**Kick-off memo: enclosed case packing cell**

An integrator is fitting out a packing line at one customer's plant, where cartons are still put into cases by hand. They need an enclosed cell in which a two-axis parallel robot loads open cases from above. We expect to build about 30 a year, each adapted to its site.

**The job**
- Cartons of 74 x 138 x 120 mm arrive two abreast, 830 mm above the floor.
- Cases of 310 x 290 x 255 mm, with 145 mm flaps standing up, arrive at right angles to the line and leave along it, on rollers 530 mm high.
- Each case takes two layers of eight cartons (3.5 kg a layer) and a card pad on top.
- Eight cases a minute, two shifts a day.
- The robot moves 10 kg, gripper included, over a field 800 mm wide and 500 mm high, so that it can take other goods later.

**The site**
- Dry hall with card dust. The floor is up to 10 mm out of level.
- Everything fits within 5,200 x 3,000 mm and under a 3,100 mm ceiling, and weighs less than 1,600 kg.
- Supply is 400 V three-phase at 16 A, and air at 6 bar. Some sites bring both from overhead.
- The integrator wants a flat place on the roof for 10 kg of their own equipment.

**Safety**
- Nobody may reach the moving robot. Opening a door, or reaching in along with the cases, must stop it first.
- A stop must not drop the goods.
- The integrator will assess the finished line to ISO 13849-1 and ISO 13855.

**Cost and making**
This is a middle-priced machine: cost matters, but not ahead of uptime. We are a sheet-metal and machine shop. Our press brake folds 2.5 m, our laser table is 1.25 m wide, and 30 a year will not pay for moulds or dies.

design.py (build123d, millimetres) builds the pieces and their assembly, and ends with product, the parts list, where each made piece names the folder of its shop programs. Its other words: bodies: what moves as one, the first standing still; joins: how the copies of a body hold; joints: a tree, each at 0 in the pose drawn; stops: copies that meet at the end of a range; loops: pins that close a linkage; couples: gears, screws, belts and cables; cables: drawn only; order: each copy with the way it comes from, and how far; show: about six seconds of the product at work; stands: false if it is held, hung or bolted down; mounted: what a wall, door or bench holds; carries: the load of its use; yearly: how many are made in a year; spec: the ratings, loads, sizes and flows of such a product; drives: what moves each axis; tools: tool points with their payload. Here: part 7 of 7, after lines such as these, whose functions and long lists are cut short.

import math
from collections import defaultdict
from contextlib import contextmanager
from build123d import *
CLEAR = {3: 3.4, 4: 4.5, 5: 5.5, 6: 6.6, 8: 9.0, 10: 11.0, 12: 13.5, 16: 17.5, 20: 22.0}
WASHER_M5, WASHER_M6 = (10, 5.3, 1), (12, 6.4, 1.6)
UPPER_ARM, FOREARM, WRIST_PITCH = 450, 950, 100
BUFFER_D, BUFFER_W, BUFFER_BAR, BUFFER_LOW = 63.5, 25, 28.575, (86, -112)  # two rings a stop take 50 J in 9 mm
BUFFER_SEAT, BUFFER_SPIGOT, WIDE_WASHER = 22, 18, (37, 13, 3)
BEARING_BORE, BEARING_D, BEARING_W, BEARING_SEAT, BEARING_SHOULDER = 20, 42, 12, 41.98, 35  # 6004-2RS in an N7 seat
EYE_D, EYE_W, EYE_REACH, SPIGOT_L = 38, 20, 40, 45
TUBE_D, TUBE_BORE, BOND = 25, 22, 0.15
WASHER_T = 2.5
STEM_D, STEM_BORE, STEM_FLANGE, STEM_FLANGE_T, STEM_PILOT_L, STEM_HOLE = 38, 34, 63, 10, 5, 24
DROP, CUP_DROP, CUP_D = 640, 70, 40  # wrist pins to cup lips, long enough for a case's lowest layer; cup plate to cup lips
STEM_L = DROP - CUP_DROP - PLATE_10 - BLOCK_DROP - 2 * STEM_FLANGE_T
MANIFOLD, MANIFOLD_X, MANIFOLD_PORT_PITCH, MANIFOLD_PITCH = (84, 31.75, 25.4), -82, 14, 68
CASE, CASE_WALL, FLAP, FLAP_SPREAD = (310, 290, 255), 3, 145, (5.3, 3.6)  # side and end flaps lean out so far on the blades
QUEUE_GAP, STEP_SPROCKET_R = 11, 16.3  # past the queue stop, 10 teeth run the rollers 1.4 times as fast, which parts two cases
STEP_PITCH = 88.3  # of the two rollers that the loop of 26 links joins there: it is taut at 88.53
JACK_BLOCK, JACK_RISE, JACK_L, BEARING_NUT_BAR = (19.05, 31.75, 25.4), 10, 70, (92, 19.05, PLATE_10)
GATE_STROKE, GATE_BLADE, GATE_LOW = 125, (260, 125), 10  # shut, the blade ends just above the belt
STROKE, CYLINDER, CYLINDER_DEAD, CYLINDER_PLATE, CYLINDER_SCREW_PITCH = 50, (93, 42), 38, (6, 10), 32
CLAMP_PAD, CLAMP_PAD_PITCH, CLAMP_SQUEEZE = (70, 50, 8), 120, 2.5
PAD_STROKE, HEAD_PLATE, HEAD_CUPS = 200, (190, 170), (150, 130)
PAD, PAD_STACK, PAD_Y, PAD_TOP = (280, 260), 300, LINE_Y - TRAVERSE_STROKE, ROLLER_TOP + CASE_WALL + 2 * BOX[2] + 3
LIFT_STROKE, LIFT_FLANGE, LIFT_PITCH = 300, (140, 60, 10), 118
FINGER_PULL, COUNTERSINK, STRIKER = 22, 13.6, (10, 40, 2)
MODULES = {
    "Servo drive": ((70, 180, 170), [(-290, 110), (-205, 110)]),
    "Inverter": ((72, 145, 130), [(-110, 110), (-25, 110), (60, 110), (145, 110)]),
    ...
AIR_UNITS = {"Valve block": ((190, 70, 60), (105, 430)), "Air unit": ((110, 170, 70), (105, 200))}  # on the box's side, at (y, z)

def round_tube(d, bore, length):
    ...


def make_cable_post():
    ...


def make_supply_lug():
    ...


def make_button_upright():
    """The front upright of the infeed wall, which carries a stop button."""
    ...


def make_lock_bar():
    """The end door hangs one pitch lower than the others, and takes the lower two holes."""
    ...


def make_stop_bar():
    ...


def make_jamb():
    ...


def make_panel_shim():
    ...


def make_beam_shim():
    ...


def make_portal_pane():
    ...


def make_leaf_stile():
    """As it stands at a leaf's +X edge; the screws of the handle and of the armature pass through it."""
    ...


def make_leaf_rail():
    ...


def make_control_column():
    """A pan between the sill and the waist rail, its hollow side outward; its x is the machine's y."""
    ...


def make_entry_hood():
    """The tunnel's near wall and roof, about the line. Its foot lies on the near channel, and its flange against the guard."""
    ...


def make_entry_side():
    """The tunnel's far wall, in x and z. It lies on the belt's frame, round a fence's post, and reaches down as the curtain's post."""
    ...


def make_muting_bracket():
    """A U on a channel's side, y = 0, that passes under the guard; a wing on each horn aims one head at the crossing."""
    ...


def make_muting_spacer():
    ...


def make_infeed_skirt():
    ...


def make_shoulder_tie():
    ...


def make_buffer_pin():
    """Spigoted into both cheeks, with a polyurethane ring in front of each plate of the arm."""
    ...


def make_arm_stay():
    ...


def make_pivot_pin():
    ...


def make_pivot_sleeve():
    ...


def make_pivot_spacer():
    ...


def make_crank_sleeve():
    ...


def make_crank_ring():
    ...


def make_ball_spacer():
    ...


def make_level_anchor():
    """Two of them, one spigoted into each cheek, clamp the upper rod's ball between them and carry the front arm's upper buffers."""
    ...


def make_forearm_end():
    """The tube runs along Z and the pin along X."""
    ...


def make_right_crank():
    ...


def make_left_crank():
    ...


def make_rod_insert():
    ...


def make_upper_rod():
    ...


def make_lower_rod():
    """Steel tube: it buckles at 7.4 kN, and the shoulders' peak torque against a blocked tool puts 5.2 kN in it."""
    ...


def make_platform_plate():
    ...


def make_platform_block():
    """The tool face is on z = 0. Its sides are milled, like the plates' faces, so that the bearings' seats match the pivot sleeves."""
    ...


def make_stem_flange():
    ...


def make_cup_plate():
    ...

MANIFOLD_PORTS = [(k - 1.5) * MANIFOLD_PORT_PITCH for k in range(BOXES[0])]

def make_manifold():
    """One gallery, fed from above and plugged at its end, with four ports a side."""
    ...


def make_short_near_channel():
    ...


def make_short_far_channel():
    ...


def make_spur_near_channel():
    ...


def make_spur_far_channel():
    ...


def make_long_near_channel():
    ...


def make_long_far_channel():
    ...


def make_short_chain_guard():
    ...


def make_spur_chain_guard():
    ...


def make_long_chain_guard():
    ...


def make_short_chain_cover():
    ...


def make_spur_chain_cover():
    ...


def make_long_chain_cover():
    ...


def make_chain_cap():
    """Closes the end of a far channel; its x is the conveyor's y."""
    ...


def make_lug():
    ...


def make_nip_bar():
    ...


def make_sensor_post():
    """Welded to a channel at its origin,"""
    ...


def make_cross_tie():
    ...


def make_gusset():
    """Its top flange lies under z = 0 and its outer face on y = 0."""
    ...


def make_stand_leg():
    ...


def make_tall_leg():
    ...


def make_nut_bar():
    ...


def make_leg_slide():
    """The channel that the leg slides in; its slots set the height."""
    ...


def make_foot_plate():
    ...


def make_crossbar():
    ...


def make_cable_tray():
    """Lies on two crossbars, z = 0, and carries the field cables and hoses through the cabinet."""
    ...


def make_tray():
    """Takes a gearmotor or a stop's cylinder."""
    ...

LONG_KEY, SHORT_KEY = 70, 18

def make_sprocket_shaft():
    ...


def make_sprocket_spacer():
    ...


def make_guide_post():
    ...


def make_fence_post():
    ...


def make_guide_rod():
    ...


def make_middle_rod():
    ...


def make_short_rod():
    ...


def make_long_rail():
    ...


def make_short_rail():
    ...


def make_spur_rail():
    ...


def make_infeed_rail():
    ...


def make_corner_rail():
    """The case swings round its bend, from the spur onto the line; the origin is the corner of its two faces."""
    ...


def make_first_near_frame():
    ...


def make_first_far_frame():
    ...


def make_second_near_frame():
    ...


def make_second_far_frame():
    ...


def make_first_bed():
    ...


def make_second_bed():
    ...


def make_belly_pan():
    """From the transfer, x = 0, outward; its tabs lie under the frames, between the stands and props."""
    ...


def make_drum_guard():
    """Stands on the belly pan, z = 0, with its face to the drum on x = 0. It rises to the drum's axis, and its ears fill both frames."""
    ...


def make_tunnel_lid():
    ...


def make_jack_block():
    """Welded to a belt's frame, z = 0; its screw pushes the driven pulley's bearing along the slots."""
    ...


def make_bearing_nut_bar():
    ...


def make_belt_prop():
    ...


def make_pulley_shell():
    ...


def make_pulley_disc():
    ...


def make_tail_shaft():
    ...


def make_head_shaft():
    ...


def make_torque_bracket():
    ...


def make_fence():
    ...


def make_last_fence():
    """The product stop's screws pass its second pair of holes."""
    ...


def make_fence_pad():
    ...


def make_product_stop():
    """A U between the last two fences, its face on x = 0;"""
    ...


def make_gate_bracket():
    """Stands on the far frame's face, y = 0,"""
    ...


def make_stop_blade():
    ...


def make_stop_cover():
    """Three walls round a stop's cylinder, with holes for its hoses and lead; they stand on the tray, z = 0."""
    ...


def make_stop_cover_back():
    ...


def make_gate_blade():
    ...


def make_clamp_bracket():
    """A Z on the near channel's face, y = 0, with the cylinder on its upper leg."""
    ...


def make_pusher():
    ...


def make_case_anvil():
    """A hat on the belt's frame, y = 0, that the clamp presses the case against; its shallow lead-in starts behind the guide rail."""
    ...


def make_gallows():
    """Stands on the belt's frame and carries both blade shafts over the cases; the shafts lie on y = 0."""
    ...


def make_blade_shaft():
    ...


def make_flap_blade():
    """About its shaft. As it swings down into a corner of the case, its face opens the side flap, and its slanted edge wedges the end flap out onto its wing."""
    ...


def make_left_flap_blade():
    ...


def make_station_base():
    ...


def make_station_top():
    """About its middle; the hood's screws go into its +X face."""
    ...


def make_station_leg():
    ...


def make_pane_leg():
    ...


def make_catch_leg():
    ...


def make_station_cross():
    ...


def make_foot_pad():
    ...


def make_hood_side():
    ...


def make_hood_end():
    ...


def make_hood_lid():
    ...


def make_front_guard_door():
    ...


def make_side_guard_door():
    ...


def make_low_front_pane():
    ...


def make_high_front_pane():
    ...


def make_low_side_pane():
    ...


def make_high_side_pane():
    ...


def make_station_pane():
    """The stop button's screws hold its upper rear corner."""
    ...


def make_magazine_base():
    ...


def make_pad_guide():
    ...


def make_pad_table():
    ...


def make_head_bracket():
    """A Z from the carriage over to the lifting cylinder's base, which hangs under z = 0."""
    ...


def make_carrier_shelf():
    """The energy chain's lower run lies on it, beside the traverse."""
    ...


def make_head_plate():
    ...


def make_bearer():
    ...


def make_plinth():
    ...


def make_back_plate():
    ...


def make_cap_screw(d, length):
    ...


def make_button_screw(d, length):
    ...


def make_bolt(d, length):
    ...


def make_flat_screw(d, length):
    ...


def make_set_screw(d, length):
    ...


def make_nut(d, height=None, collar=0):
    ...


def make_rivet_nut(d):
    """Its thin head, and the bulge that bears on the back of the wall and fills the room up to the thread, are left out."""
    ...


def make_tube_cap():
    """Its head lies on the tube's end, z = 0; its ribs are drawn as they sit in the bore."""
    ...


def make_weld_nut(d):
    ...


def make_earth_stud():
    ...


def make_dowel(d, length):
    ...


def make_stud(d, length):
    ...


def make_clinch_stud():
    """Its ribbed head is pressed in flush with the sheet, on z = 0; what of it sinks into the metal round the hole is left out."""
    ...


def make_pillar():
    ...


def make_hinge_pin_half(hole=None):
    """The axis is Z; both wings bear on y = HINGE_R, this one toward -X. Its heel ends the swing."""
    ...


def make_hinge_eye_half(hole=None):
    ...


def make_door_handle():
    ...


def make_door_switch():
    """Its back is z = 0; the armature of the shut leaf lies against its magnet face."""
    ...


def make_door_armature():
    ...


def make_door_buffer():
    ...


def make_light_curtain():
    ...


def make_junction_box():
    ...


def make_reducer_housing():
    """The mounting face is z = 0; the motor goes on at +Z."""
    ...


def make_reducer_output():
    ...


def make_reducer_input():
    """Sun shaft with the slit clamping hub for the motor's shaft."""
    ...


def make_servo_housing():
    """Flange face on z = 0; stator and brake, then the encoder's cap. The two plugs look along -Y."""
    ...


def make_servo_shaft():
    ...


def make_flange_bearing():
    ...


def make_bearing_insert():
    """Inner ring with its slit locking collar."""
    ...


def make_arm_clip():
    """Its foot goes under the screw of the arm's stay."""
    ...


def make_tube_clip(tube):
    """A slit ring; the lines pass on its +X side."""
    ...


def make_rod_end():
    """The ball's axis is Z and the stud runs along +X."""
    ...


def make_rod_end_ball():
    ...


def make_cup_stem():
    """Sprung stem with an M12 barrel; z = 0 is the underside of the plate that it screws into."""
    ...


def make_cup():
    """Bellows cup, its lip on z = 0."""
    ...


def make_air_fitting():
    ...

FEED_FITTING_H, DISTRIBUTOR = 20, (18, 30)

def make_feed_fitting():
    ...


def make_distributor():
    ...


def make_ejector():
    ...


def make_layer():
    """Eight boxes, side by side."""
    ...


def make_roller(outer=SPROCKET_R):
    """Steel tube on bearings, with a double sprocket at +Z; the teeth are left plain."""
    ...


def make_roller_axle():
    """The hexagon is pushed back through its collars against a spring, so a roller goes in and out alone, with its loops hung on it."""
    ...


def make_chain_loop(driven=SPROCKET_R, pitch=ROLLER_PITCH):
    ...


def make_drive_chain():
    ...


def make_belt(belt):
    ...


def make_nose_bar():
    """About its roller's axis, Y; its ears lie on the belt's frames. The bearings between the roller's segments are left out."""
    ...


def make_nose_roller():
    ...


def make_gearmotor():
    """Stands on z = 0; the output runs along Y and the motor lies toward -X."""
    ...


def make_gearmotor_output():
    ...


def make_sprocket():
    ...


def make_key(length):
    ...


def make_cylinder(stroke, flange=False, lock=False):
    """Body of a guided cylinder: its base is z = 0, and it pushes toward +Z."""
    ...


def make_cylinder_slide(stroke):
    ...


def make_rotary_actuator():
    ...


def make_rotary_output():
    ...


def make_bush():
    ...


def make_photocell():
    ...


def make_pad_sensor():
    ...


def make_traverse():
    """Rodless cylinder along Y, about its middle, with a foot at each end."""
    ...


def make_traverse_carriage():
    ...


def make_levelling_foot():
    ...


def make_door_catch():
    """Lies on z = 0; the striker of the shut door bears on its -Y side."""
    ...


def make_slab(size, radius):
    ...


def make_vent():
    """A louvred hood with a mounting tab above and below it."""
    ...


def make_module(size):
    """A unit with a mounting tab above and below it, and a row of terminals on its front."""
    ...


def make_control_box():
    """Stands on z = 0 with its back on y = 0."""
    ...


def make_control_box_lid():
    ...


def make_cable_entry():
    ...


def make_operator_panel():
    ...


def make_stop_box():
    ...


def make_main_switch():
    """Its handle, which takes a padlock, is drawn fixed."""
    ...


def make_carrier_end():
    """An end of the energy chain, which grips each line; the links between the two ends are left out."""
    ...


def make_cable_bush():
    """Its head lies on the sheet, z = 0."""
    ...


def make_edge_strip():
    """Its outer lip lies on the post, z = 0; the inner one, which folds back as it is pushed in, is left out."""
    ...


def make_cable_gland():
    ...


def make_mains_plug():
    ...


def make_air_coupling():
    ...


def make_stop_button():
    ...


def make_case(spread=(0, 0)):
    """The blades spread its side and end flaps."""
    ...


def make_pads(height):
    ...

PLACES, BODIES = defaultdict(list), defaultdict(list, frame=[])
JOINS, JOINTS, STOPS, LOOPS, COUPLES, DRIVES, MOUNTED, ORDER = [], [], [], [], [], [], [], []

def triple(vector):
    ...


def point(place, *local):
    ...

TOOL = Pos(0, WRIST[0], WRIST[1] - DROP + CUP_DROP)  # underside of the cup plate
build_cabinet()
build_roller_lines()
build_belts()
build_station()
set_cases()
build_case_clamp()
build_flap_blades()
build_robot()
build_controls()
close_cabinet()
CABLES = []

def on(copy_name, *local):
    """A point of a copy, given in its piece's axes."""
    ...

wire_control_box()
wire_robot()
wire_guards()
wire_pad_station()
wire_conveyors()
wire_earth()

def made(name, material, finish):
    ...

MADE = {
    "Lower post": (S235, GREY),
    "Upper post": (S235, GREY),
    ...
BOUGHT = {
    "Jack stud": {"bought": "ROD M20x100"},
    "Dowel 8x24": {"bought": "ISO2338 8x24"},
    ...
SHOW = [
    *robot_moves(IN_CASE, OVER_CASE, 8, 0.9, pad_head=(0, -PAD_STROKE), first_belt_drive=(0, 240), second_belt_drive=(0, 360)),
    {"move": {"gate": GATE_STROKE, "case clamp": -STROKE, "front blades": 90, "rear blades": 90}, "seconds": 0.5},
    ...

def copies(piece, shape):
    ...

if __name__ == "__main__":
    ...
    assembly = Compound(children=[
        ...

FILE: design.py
        *copies("Arm stay", make_arm_stay()),  # Arm stay
        *copies("Pivot pin", make_pivot_pin()),  # Pivot pin
        *copies("Pivot sleeve", make_pivot_sleeve()),  # Pivot sleeve
        *copies("Pivot spacer", make_pivot_spacer()),  # Pivot spacer
        *copies("Crank sleeve", make_crank_sleeve()),  # Crank sleeve
        *copies("Crank ring", make_crank_ring()),  # Crank ring
        *copies("Ball spacer", make_ball_spacer()),  # Ball spacer
        *copies("Level anchor", make_level_anchor()),  # Level anchor
        *copies("Forearm end", make_forearm_end()),  # Forearm end
        *copies("Right crank", make_right_crank()),  # Right crank
        *copies("Left crank", make_left_crank()),  # Left crank
        *copies("Rod insert", make_rod_insert()),  # Rod insert
        *copies("Upper rod", make_upper_rod()),  # Upper rod
        *copies("Lower rod", make_lower_rod()),  # Lower rod
        *copies("Platform plate", make_platform_plate()),  # Platform plate
        *copies("Platform block", make_platform_block()),  # Platform block
        *copies("Stem flange", make_stem_flange()),  # Stem flange
        *copies("Cup plate", make_cup_plate()),  # Cup plate
        *copies("Manifold", make_manifold()),  # Manifold
        *copies("Cable post", make_cable_post()),  # Cable post
        *copies("Bearer", make_bearer()),  # Bearer
        *copies("Short near channel", make_short_near_channel()),  # Short near channel
        *copies("Short far channel", make_short_far_channel()),  # Short far channel
        *copies("Long near channel", make_long_near_channel()),  # Long near channel
        *copies("Long far channel", make_long_far_channel()),  # Long far channel
        *copies("Cross tie", make_cross_tie()),  # Cross tie
        *copies("Lug", make_lug()),  # Lug
        *copies("Gusset", make_gusset()),  # Gusset
        *copies("Stand leg", make_stand_leg()),  # Stand leg
        *copies("Tall leg", make_tall_leg()),  # Tall leg
        *copies("Leg slide", make_leg_slide()),  # Leg slide
        *copies("Foot plate", make_foot_plate()),  # Foot plate
        *copies("Crossbar", make_crossbar()),  # Crossbar
        *copies("Tray", make_tray()),  # Tray
        *copies("Sprocket shaft", make_sprocket_shaft()),  # Sprocket shaft
        *copies("Guide post", make_guide_post()),  # Guide post
        *copies("Fence post", make_fence_post()),  # Fence post
        *copies("Guide rod", make_guide_rod()),  # Guide rod
        *copies("Short rod", make_short_rod()),  # Short rod
        *copies("Long rail", make_long_rail()),  # Long rail
        *copies("Short rail", make_short_rail()),  # Short rail
        *copies("Corner rail", make_corner_rail()),  # Corner rail
        *copies("First near frame", make_first_near_frame()),  # First near frame
        *copies("First far frame", make_first_far_frame()),  # First far frame
        *copies("Second near frame", make_second_near_frame()),  # Second near frame
        *copies("Second far frame", make_second_far_frame()),  # Second far frame
        *copies("First bed", make_first_bed()),  # First bed
        *copies("Second bed", make_second_bed()),  # Second bed
        *copies("Belt prop", make_belt_prop()),  # Belt prop
        *copies("Pulley shell", make_pulley_shell()),  # Pulley shell
        *copies("Pulley disc", make_pulley_disc()),  # Pulley disc
        *copies("Tail shaft", make_tail_shaft()),  # Tail shaft
        *copies("Head shaft", make_head_shaft()),  # Head shaft
        *copies("Torque bracket", make_torque_bracket()),  # Torque bracket
        *copies("Fence", make_fence()),  # Fence
        *copies("Fence pad", make_fence_pad()),  # Fence pad
        *copies("Product stop", make_product_stop()),  # Product stop
        *copies("Gate bracket", make_gate_bracket()),  # Gate bracket
        *copies("Stop blade", make_stop_blade()),  # Stop blade
        *copies("Clamp bracket", make_clamp_bracket()),  # Clamp bracket
        *copies("Pusher", make_pusher()),  # Pusher
        *copies("Gallows", make_gallows()),  # Gallows
        *copies("Blade shaft", make_blade_shaft()),  # Blade shaft
        *copies("Flap blade", make_flap_blade()),  # Flap blade
        *copies("Station base", make_station_base()),  # Station base
        *copies("Station top", make_station_top()),  # Station top
        *copies("Station leg", make_station_leg()),  # Station leg
        *copies("Catch leg", make_catch_leg()),  # Catch leg
        *copies("Station cross", make_station_cross()),  # Station cross
        *copies("Foot pad", make_foot_pad()),  # Foot pad
        *copies("Hood side", make_hood_side()),  # Hood side
        *copies("Hood end", make_hood_end()),  # Hood end
        *copies("Hood lid", make_hood_lid()),  # Hood lid
        *copies("Front guard door", make_front_guard_door()),  # Front guard door
        *copies("Side guard door", make_side_guard_door()),  # Side guard door
        *copies("Magazine base", make_magazine_base()),  # Magazine base
        *copies("Pad guide", make_pad_guide()),  # Pad guide
        *copies("Pad table", make_pad_table()),  # Pad table
        *copies("Head bracket", make_head_bracket()),  # Head bracket
        *copies("Head plate", make_head_plate()),  # Head plate
        *copies("Back plate", make_back_plate()),  # Back plate
        *copies("Nut bar", make_nut_bar()),  # Nut bar
        *copies("Buffer pin", make_buffer_pin()),  # Buffer pin
        *copies("Short chain guard", make_short_chain_guard()),  # Short chain guard
        *copies("Spur chain guard", make_spur_chain_guard()),  # Spur chain guard
        *copies("Long chain guard", make_long_chain_guard()),  # Long chain guard
        *copies("Short chain cover", make_short_chain_cover()),  # Short chain cover
        *copies("Long chain cover", make_long_chain_cover()),  # Long chain cover
        *copies("Chain cap", make_chain_cap()),  # Chain cap
        *copies("Case anvil", make_case_anvil()),  # Case anvil
        *copies("Plinth", make_plinth()),  # Plinth
        *copies("Sprocket spacer", make_sprocket_spacer()),  # Sprocket spacer
        *copies("Jamb", make_jamb()),  # Jamb
        *copies("Panel shim", make_panel_shim()),  # Panel shim
        *copies("Beam shim", make_beam_shim()),  # Beam shim
        *copies("Portal pane", make_portal_pane()),  # Portal pane
        *copies("Infeed skirt", make_infeed_skirt()),  # Infeed skirt
        *copies("Tunnel lid", make_tunnel_lid()),  # Tunnel lid
        *copies("Shoulder tie", make_shoulder_tie()),  # Shoulder tie
        *copies("Nip bar", make_nip_bar()),  # Nip bar
        *copies("Sensor post", make_sensor_post()),  # Sensor post
        *copies("Cable tray", make_cable_tray()),  # Cable tray
        *copies("Middle rod", make_middle_rod()),  # Middle rod
        *copies("Infeed rail", make_infeed_rail()),  # Infeed rail
        *copies("Jack block", make_jack_block()),  # Jack block
        *copies("Bearing nut bar", make_bearing_nut_bar()),  # Bearing nut bar
        *copies("Gate blade", make_gate_blade()),  # Gate blade
        *copies("Left flap blade", make_left_flap_blade()),  # Left flap blade
        *copies("Carrier shelf", make_carrier_shelf()),  # Carrier shelf
        *copies("Leaf stile", make_leaf_stile()),  # Leaf stile
        *copies("Leaf rail", make_leaf_rail()),  # Leaf rail
        *copies("Lock bar", make_lock_bar()),  # Lock bar
        *copies("Stop bar", make_stop_bar()),  # Stop bar
        *copies("Button upright", make_button_upright()),  # Button upright
        *copies("Control column", make_control_column()),  # Control column
        *copies("Entry hood", make_entry_hood()),  # Entry hood
        *copies("Entry side", make_entry_side()),  # Entry side
        *copies("Muting bracket", make_muting_bracket()),  # Muting bracket
        *copies("Muting spacer", make_muting_spacer()),  # Muting spacer
        *copies("Belly pan", make_belly_pan()),  # Belly pan
        *copies("Drum guard", make_drum_guard()),  # Drum guard
        *copies("Last fence", make_last_fence()),  # Last fence
        *copies("Pane leg", make_pane_leg()),  # Pane leg
        *copies("Station pane", make_station_pane()),  # Station pane
        *copies("Low front pane", make_low_front_pane()),  # Low front pane
        *copies("High front pane", make_high_front_pane()),  # High front pane
        *copies("Low side pane", make_low_side_pane()),  # Low side pane
        *copies("High side pane", make_high_side_pane()),  # High side pane
        *copies("Spur near channel", make_spur_near_channel()),  # Spur near channel
        *copies("Spur far channel", make_spur_far_channel()),  # Spur far channel
        *copies("Spur chain cover", make_spur_chain_cover()),  # Spur chain cover
        *copies("Spur rail", make_spur_rail()),  # Spur rail
        *copies("Stop cover", make_stop_cover()),  # Stop cover
        *copies("Stop cover back", make_stop_cover_back()),  # Stop cover back
        *copies("Supply lug", make_supply_lug()),  # Supply lug
        *copies("Jack stud", make_stud(20, 100)),  # Jack stud
        *copies("Dowel 8x24", make_dowel(8, 24)),  # Dowel 8x24
        *copies("Dowel 6x16", make_dowel(6, 16)),  # Dowel 6x16
        *copies("Washer M16", round_tube(30, 17, 3)),  # Washer M16
        *copies("Bearing outer ring", round_tube(BEARING_D, 27.1, BEARING_W)),  # Bearing outer ring
        *copies("Bearing inner ring", round_tube(27, BEARING_BORE, BEARING_W)),  # Bearing inner ring
        *copies("Hinge pin half", make_hinge_pin_half()),  # Hinge pin half
        *copies("Hinge eye half", make_hinge_eye_half()),  # Hinge eye half
        *copies("Door handle", make_door_handle()),  # Door handle
        *copies("Door switch", make_door_switch()),  # Door switch
        *copies("Junction box", make_junction_box()),  # Junction box
        *copies("Reducer housing", make_reducer_housing()),  # Reducer housing
        *copies("Reducer output", make_reducer_output()),  # Reducer output
        *copies("Reducer input", make_reducer_input()),  # Reducer input
        *copies("Servo housing", make_servo_housing()),  # Servo housing
        *copies("Servo shaft", make_servo_shaft()),  # Servo shaft
        *copies("Flange bearing", make_flange_bearing()),  # Flange bearing
        *copies("Bearing insert", make_bearing_insert()),  # Bearing insert
        *copies("Buffer ring", round_tube(BUFFER_D, BUFFER_BAR + 0.1, BUFFER_W)),  # Buffer ring
        *copies("Rod end", make_rod_end()),  # Rod end
        *copies("Rod end ball", make_rod_end_ball()),  # Rod end ball
        *copies("Forearm tube", round_tube(TUBE_D, TUBE_BORE, FOREARM - 2 * EYE_REACH)),  # Forearm tube
        *copies("Stem tube", round_tube(STEM_D, STEM_BORE, STEM_L)),  # Stem tube
        *copies("Cup stem", make_cup_stem()),  # Cup stem
        *copies("Cup", make_cup()),  # Cup
        *copies("Air fitting", make_air_fitting()),  # Air fitting
        *copies("Ejector", make_ejector()),  # Ejector
        *copies("Washer M12", round_tube(24, 13, WASHER_T)),  # Washer M12
        *copies("Sensor nut", make_nut(12, 6)),  # Sensor nut
        *copies("Roller", make_roller()),  # Roller
        *copies("Roller axle", make_roller_axle()),  # Roller axle
        *copies("Chain loop", make_chain_loop()),  # Chain loop
        *copies("Drive chain", make_drive_chain()),  # Drive chain
        *copies("First belt", make_belt("first")),  # First belt
        *copies("Second belt", make_belt("second")),  # Second belt
        *copies("Gearmotor", make_gearmotor()),  # Gearmotor
        *copies("Gearmotor output", make_gearmotor_output()),  # Gearmotor output
        *copies("Sprocket", make_sprocket()),  # Sprocket
        *copies("Long key", make_key(LONG_KEY)),  # Long key
        *copies("Short key", make_key(SHORT_KEY)),  # Short key
        *copies("Cylinder", make_cylinder(STROKE)),  # Cylinder
        *copies("Cylinder slide", make_cylinder_slide(STROKE)),  # Cylinder slide
        *copies("Head cylinder", make_cylinder(PAD_STROKE, lock=True)),  # Head cylinder
        *copies("Head cylinder slide", make_cylinder_slide(PAD_STROKE)),  # Head cylinder slide
        *copies("Pad lift", make_cylinder(LIFT_STROKE, flange=True)),  # Pad lift
        *copies("Pad lift slide", make_cylinder_slide(LIFT_STROKE)),  # Pad lift slide
        *copies("Rotary actuator", make_rotary_actuator()),  # Rotary actuator
        *copies("Rotary output", make_rotary_output()),  # Rotary output
        *copies("Bush", make_bush()),  # Bush
        *copies("Photocell", make_photocell()),  # Photocell
        *copies("Traverse", make_traverse()),  # Traverse
        *copies("Traverse carriage", make_traverse_carriage()),  # Traverse carriage
        *copies("Levelling foot", make_levelling_foot()),  # Levelling foot
        *copies("Guard hinge pin half", make_hinge_pin_half(CLEAR[5])),  # Guard hinge pin half
        *copies("Guard hinge eye half", make_hinge_eye_half(CLEAR[5])),  # Guard hinge eye half
        *copies("Door catch", make_door_catch()),  # Door catch
        *copies("Control box", make_control_box()),  # Control box
        *copies("Control box lid", make_control_box_lid()),  # Control box lid
        *copies("Cable entry", make_cable_entry()),  # Cable entry
        *copies("Servo drive", make_module(MODULES["Servo drive"][0])),  # Servo drive
        *copies("Inverter", make_module(MODULES["Inverter"][0])),  # Inverter
        *copies("Braking resistor", make_module(MODULES["Braking resistor"][0])),  # Braking resistor
        *copies("Isolator", make_module(MODULES["Isolator"][0])),  # Isolator
        *copies("Mains filter", make_module(MODULES["Mains filter"][0])),  # Mains filter
        *copies("Contactor", make_module(MODULES["Contactor"][0])),  # Contactor
        *copies("Power supply", make_module(MODULES["Power supply"][0])),  # Power supply
        *copies("Safety relay", make_module(MODULES["Safety relay"][0])),  # Safety relay
        *copies("Controller", make_module(MODULES["Controller"][0])),  # Controller
        *copies("Earth bar", make_module(MODULES["Earth bar"][0])),  # Earth bar
        *copies("Valve block", make_module(AIR_UNITS["Valve block"][0])),  # Valve block
        *copies("Air unit", make_module(AIR_UNITS["Air unit"][0])),  # Air unit
        *copies("Operator panel", make_operator_panel()),  # Operator panel
        *copies("Stop button", make_stop_button()),  # Stop button
        *copies("Cable gland", make_cable_gland()),  # Cable gland
        *copies("Cable bush", make_cable_bush()),  # Cable bush
        *copies("Edge strip", make_edge_strip()),  # Edge strip
        *copies("Washer M6", round_tube(*WASHER_M6)),  # Washer M6
        *copies("Mains plug", make_mains_plug()),  # Mains plug
        *copies("Washer M5", round_tube(*WASHER_M5)),  # Washer M5
        *copies("Rivet nut M5", make_rivet_nut(5)),  # Rivet nut M5
        *copies("Rivet nut M6", make_rivet_nut(6)),  # Rivet nut M6
        *copies("Rivet nut M8", make_rivet_nut(8)),  # Rivet nut M8
        *copies("Tube cap", make_tube_cap()),  # Tube cap
        *copies("Weld nut M6", make_weld_nut(6)),  # Weld nut M6
        *copies("Weld nut M8", make_weld_nut(8)),  # Weld nut M8
        *copies("Earth stud", make_earth_stud()),  # Earth stud
        *copies("Arm clip", make_arm_clip()),  # Arm clip
        *copies("Forearm clip", make_tube_clip(TUBE_D)),  # Forearm clip
        *copies("Stem clip", make_tube_clip(STEM_D)),  # Stem clip
        *copies("Feed fitting", make_feed_fitting()),  # Feed fitting
        *copies("Distributor", make_distributor()),  # Distributor
        *copies("Clamp pad", make_slab(CLAMP_PAD, 4)),  # Clamp pad
        *copies("Striker", make_slab(STRIKER, 2)),  # Striker
        *copies("Light curtain", make_light_curtain()),  # Light curtain
        *copies("Filter fan", make_vent()),  # Filter fan
        *copies("Outlet filter", make_vent()),  # Outlet filter
        *copies("Air coupling", make_air_coupling()),  # Air coupling
        *copies("Door armature", make_door_armature()),  # Door armature
        *copies("Door buffer", make_door_buffer()),  # Door buffer
        *copies("Muting cell", make_photocell()),  # Muting cell
        *copies("Step roller", make_roller(STEP_SPROCKET_R)),  # Step roller
        *copies("Step roller axle", make_roller_axle()),  # Step roller axle
        *copies("Step loop", make_chain_loop(STEP_SPROCKET_R, STEP_PITCH)),  # Step loop
        *copies("Nose bar", make_nose_bar()),  # Nose bar
        *copies("Nose roller", make_nose_roller()),  # Nose roller
        *copies("Gate cylinder", make_cylinder(GATE_STROKE, lock=True)),  # Gate cylinder
        *copies("Gate cylinder slide", make_cylinder_slide(GATE_STROKE)),  # Gate cylinder slide
        *copies("Drive breakers", make_module(MODULES["Drive breakers"][0])),  # Drive breakers
        *copies("Lift driver", make_module(MODULES["Lift driver"][0])),  # Lift driver
        *copies("Stop box", make_stop_box()),  # Stop box
        *copies("Main switch", make_main_switch()),  # Main switch
        *copies("Carrier end", make_carrier_end()),  # Carrier end
        *copies("Pillar M6x170", make_pillar()),  # Pillar M6x170
        *copies("Clinch stud M6", make_clinch_stud()),  # Clinch stud M6
        *copies("Wide washer M12", round_tube(*WIDE_WASHER)),  # Wide washer M12
        *copies("Open case", make_case()),  # Open case
        *copies("Spread case", make_case(FLAP_SPREAD)),  # Spread case
        *copies("Pad sensor", make_pad_sensor()),  # Pad sensor
        *copies("Layer of boxes", make_layer()),  # Layer of boxes
        *copies("Pad", make_pads(3)),  # Pad
        *copies("Pad stack", make_pads(PAD_STACK)),  # Pad stack
        *copies("Bolt M8x16", make_bolt(8, 16)),  # Bolt M8x16
        *copies("Bolt M8x20", make_bolt(8, 20)),  # Bolt M8x20
        *copies("Bolt M8x25", make_bolt(8, 25)),  # Bolt M8x25
        *copies("Bolt M10x30", make_bolt(10, 30)),  # Bolt M10x30
        *copies("Bolt M10x70", make_bolt(10, JACK_L)),  # Bolt M10x70
        *copies("Bolt M12x70", make_bolt(12, 70)),  # Bolt M12x70
        *copies("Bolt M12x80", make_bolt(12, 80)),  # Bolt M12x80
        *copies("Bolt M12x120", make_bolt(12, 120)),  # Bolt M12x120
        *copies("Bolt M12x280", make_bolt(12, 280)),  # Bolt M12x280
        *copies("Button screw M5x10", make_button_screw(5, 10)),  # Button screw M5x10
        *copies("Button screw M5x12", make_button_screw(5, 12)),  # Button screw M5x12
        *copies("Button screw M5x14", make_button_screw(5, 14)),  # Button screw M5x14
        *copies("Button screw M5x16", make_button_screw(5, 16)),  # Button screw M5x16
        *copies("Button screw M5x20", make_button_screw(5, 20)),  # Button screw M5x20
        *copies("Button screw M5x25", make_button_screw(5, 25)),  # Button screw M5x25
        *copies("Button screw M5x30", make_button_screw(5, 30)),  # Button screw M5x30
        *copies("Button screw M6x12", make_button_screw(6, 12)),  # Button screw M6x12
        *copies("Button screw M6x16", make_button_screw(6, 16)),  # Button screw M6x16
        *copies("Button screw M6x20", make_button_screw(6, 20)),  # Button screw M6x20
        *copies("Button screw M8x16", make_button_screw(8, 16)),  # Button screw M8x16
        *copies("Cap screw M3x25", make_cap_screw(3, 25)),  # Cap screw M3x25
        *copies("Cap screw M5x30", make_cap_screw(5, 30)),  # Cap screw M5x30
        *copies("Cap screw M5x35", make_cap_screw(5, 35)),  # Cap screw M5x35
        *copies("Cap screw M6x12", make_cap_screw(6, 12)),  # Cap screw M6x12
        *copies("Cap screw M6x16", make_cap_screw(6, 16)),  # Cap screw M6x16
        *copies("Cap screw M6x20", make_cap_screw(6, 20)),  # Cap screw M6x20
        *copies("Cap screw M6x25", make_cap_screw(6, 25)),  # Cap screw M6x25
        *copies("Cap screw M6x30", make_cap_screw(6, 30)),  # Cap screw M6x30
        *copies("Cap screw M6x40", make_cap_screw(6, 40)),  # Cap screw M6x40
        *copies("Cap screw M8x16", make_cap_screw(8, 16)),  # Cap screw M8x16
        *copies("Cap screw M8x30", make_cap_screw(8, 30)),  # Cap screw M8x30
        *copies("Cap screw M8x35", make_cap_screw(8, 35)),  # Cap screw M8x35
        *copies("Cap screw M8x40", make_cap_screw(8, 40)),  # Cap screw M8x40
        *copies("Cap screw M8x180", make_cap_screw(8, 180)),  # Cap screw M8x180
        *copies("Cap screw M10x30", make_cap_screw(10, 30)),  # Cap screw M10x30
        *copies("Cap screw M12x25", make_cap_screw(12, 25)),  # Cap screw M12x25
        *copies("Flat screw M6x16", make_flat_screw(6, 16)),  # Flat screw M6x16
        *copies("Lock nut M5", make_nut(5, collar=1.5)),  # Lock nut M5
        *copies("Lock nut M6", make_nut(6, collar=1.8)),  # Lock nut M6
        *copies("Lock nut M12", make_nut(12, collar=3.6)),  # Lock nut M12
        *copies("Lock nut M16", make_nut(16, collar=4.8)),  # Lock nut M16
        *copies("Nut M8", make_nut(8)),  # Nut M8
        *copies("Nut M10", make_nut(10)),  # Nut M10
        *copies("Nut M20", make_nut(20)),  # Nut M20
        *copies("Set screw M6x8", make_set_screw(6, 8)),  # Set screw M6x8
        *copies("Set screw M8x8", make_set_screw(8, 8)),  # Set screw M8x8
        *copies("Set screw M8x16", make_set_screw(8, 16)),  # Set screw M8x16
        *copies("Thin nut M12", make_nut(12, 6)),  # Thin nut M12
        *copies("Thin nut M16", make_nut(16, 8)),  # Thin nut M16
        *copies("Thin nut M20", make_nut(20, 10)),  # Thin nut M20
    ])

product = {
    "name": "Enclosed case packer with a two-axis parallel robot",
    "yearly": 30,
    "pieces": {**{name: made(name, *how) for name, how in MADE.items()}, **BOUGHT},
    "bodies": dict(BODIES),
    "joins": JOINS,
    "joints": JOINTS,
    "stops": STOPS,
    "loops": LOOPS,
    "couples": COUPLES,
    "drives": DRIVES,
    "tools": [{"on": "Cup plate-1", "at": point(TOOL, 0, 0, -CUP_DROP), "payload_kg": 10}],
    "order": ORDER,
    "show": SHOW,
    # Supply: 400 V three-phase, 16 A, by the mains plug, the lockable main switch on the infeed wall, the isolator with its breakers and the filter.
    # Earth: from the plug to the earth bar; a core to each drive and in each motor cable, and a lead to a stud on the cabinet, each conveyor,
    #   the pad station and both ducts.
    # 400 V drive rail, 16 A in 2.5 mm2, behind both contactors; from the drive breakers in 1.5 mm2: 13 A to two servo drives (17 A peak), each
    #   to its shoulder motor by a 9 mm power and brake cable and a 7 mm encoder cable, and to the resistor; 10 A to four inverters (1.5 A),
    #   each to its conveyor motor by a 7 mm cable.
    # 24 V rail, 10 A, from the power supply: controller, safety relay and operator panel; motor brakes (0.8 A each, from the servo drives'
    #   brake outputs); filter fan; both ejectors from the controller's outputs, the robot's by the junction boxes. To its inputs: nine
    #   photocells, the reed switches of the air axes, both ejectors' vacuum switches and the air unit's pressure switch
    # Safe 24 V rail, 6 A, from the safety relay's contacts: the valve block's dump valve and coils, and the lift driver (5 A), which runs the
    #   pad lift up and down at the controller's word.
    # Safety: three stop buttons, five door switches, two door catches and two light curtains reach the safety relay on two channels; so do
    #   four muting beams, the panel's reset key, the resistor's thermal switch, the contactors' mirror contacts and the servo drives'
    #   safe positions. A curtain is muted only while the rollers bring a case that the controller expects, both its beams were cut within
    #   0.3 s of each other, and for 4 s at most. At a stop the relay tells the controller and cuts the safe 24 V rail, which vents all nine
    #   air axes, closes the rod locks of gate and pad head, and stops the lift; 0.2 s later it drops both contactors and the drives' torque,
    #   the brakes close, and only then do the doors unlock.
    # Air: 6 bar from the coupling through the air unit. Both ejectors branch off there, ahead of the dump valve, and their supply valves are
    #   open without current: they go on sucking through any stop. Behind the valve block's dump valve: two hoses to each cylinder and rotary
    #   actuator, and one that holds each rod lock open.
    #   The drives give the cylinders' force at 6 bar; the valve block's regulators hold the gate to 150 N and, as the pad station is open
    #   over the line, its traverse and its head (weight included) to 75 N
    "cables": CABLES,
    "carries": [{"on": ["Cup plate-1"], "newtons": 100}],
    "stands": False,
    "mounted": MOUNTED,  # shoes and foot plates are anchored to the floor; the pad station only stands on its feet
    "spec": {"grams": 1200000, "volts": 400, "watts": 5000,
             # The one made passage: from a cup's fitting through the manifold to the ejector's hose, 0.7 bar below the room
             "flows": [{"of": "air", "bar": 0.7, "bore": 2, "out": triple(on("Manifold-1", 0, 0, MANIFOLD[2] + FEED_FITTING_H - 2)),
                        "in": triple(on("Manifold-1", MANIFOLD_PORTS[0], MANIFOLD[1] / 2 + 12, MANIFOLD[2] / 2))}]},
}
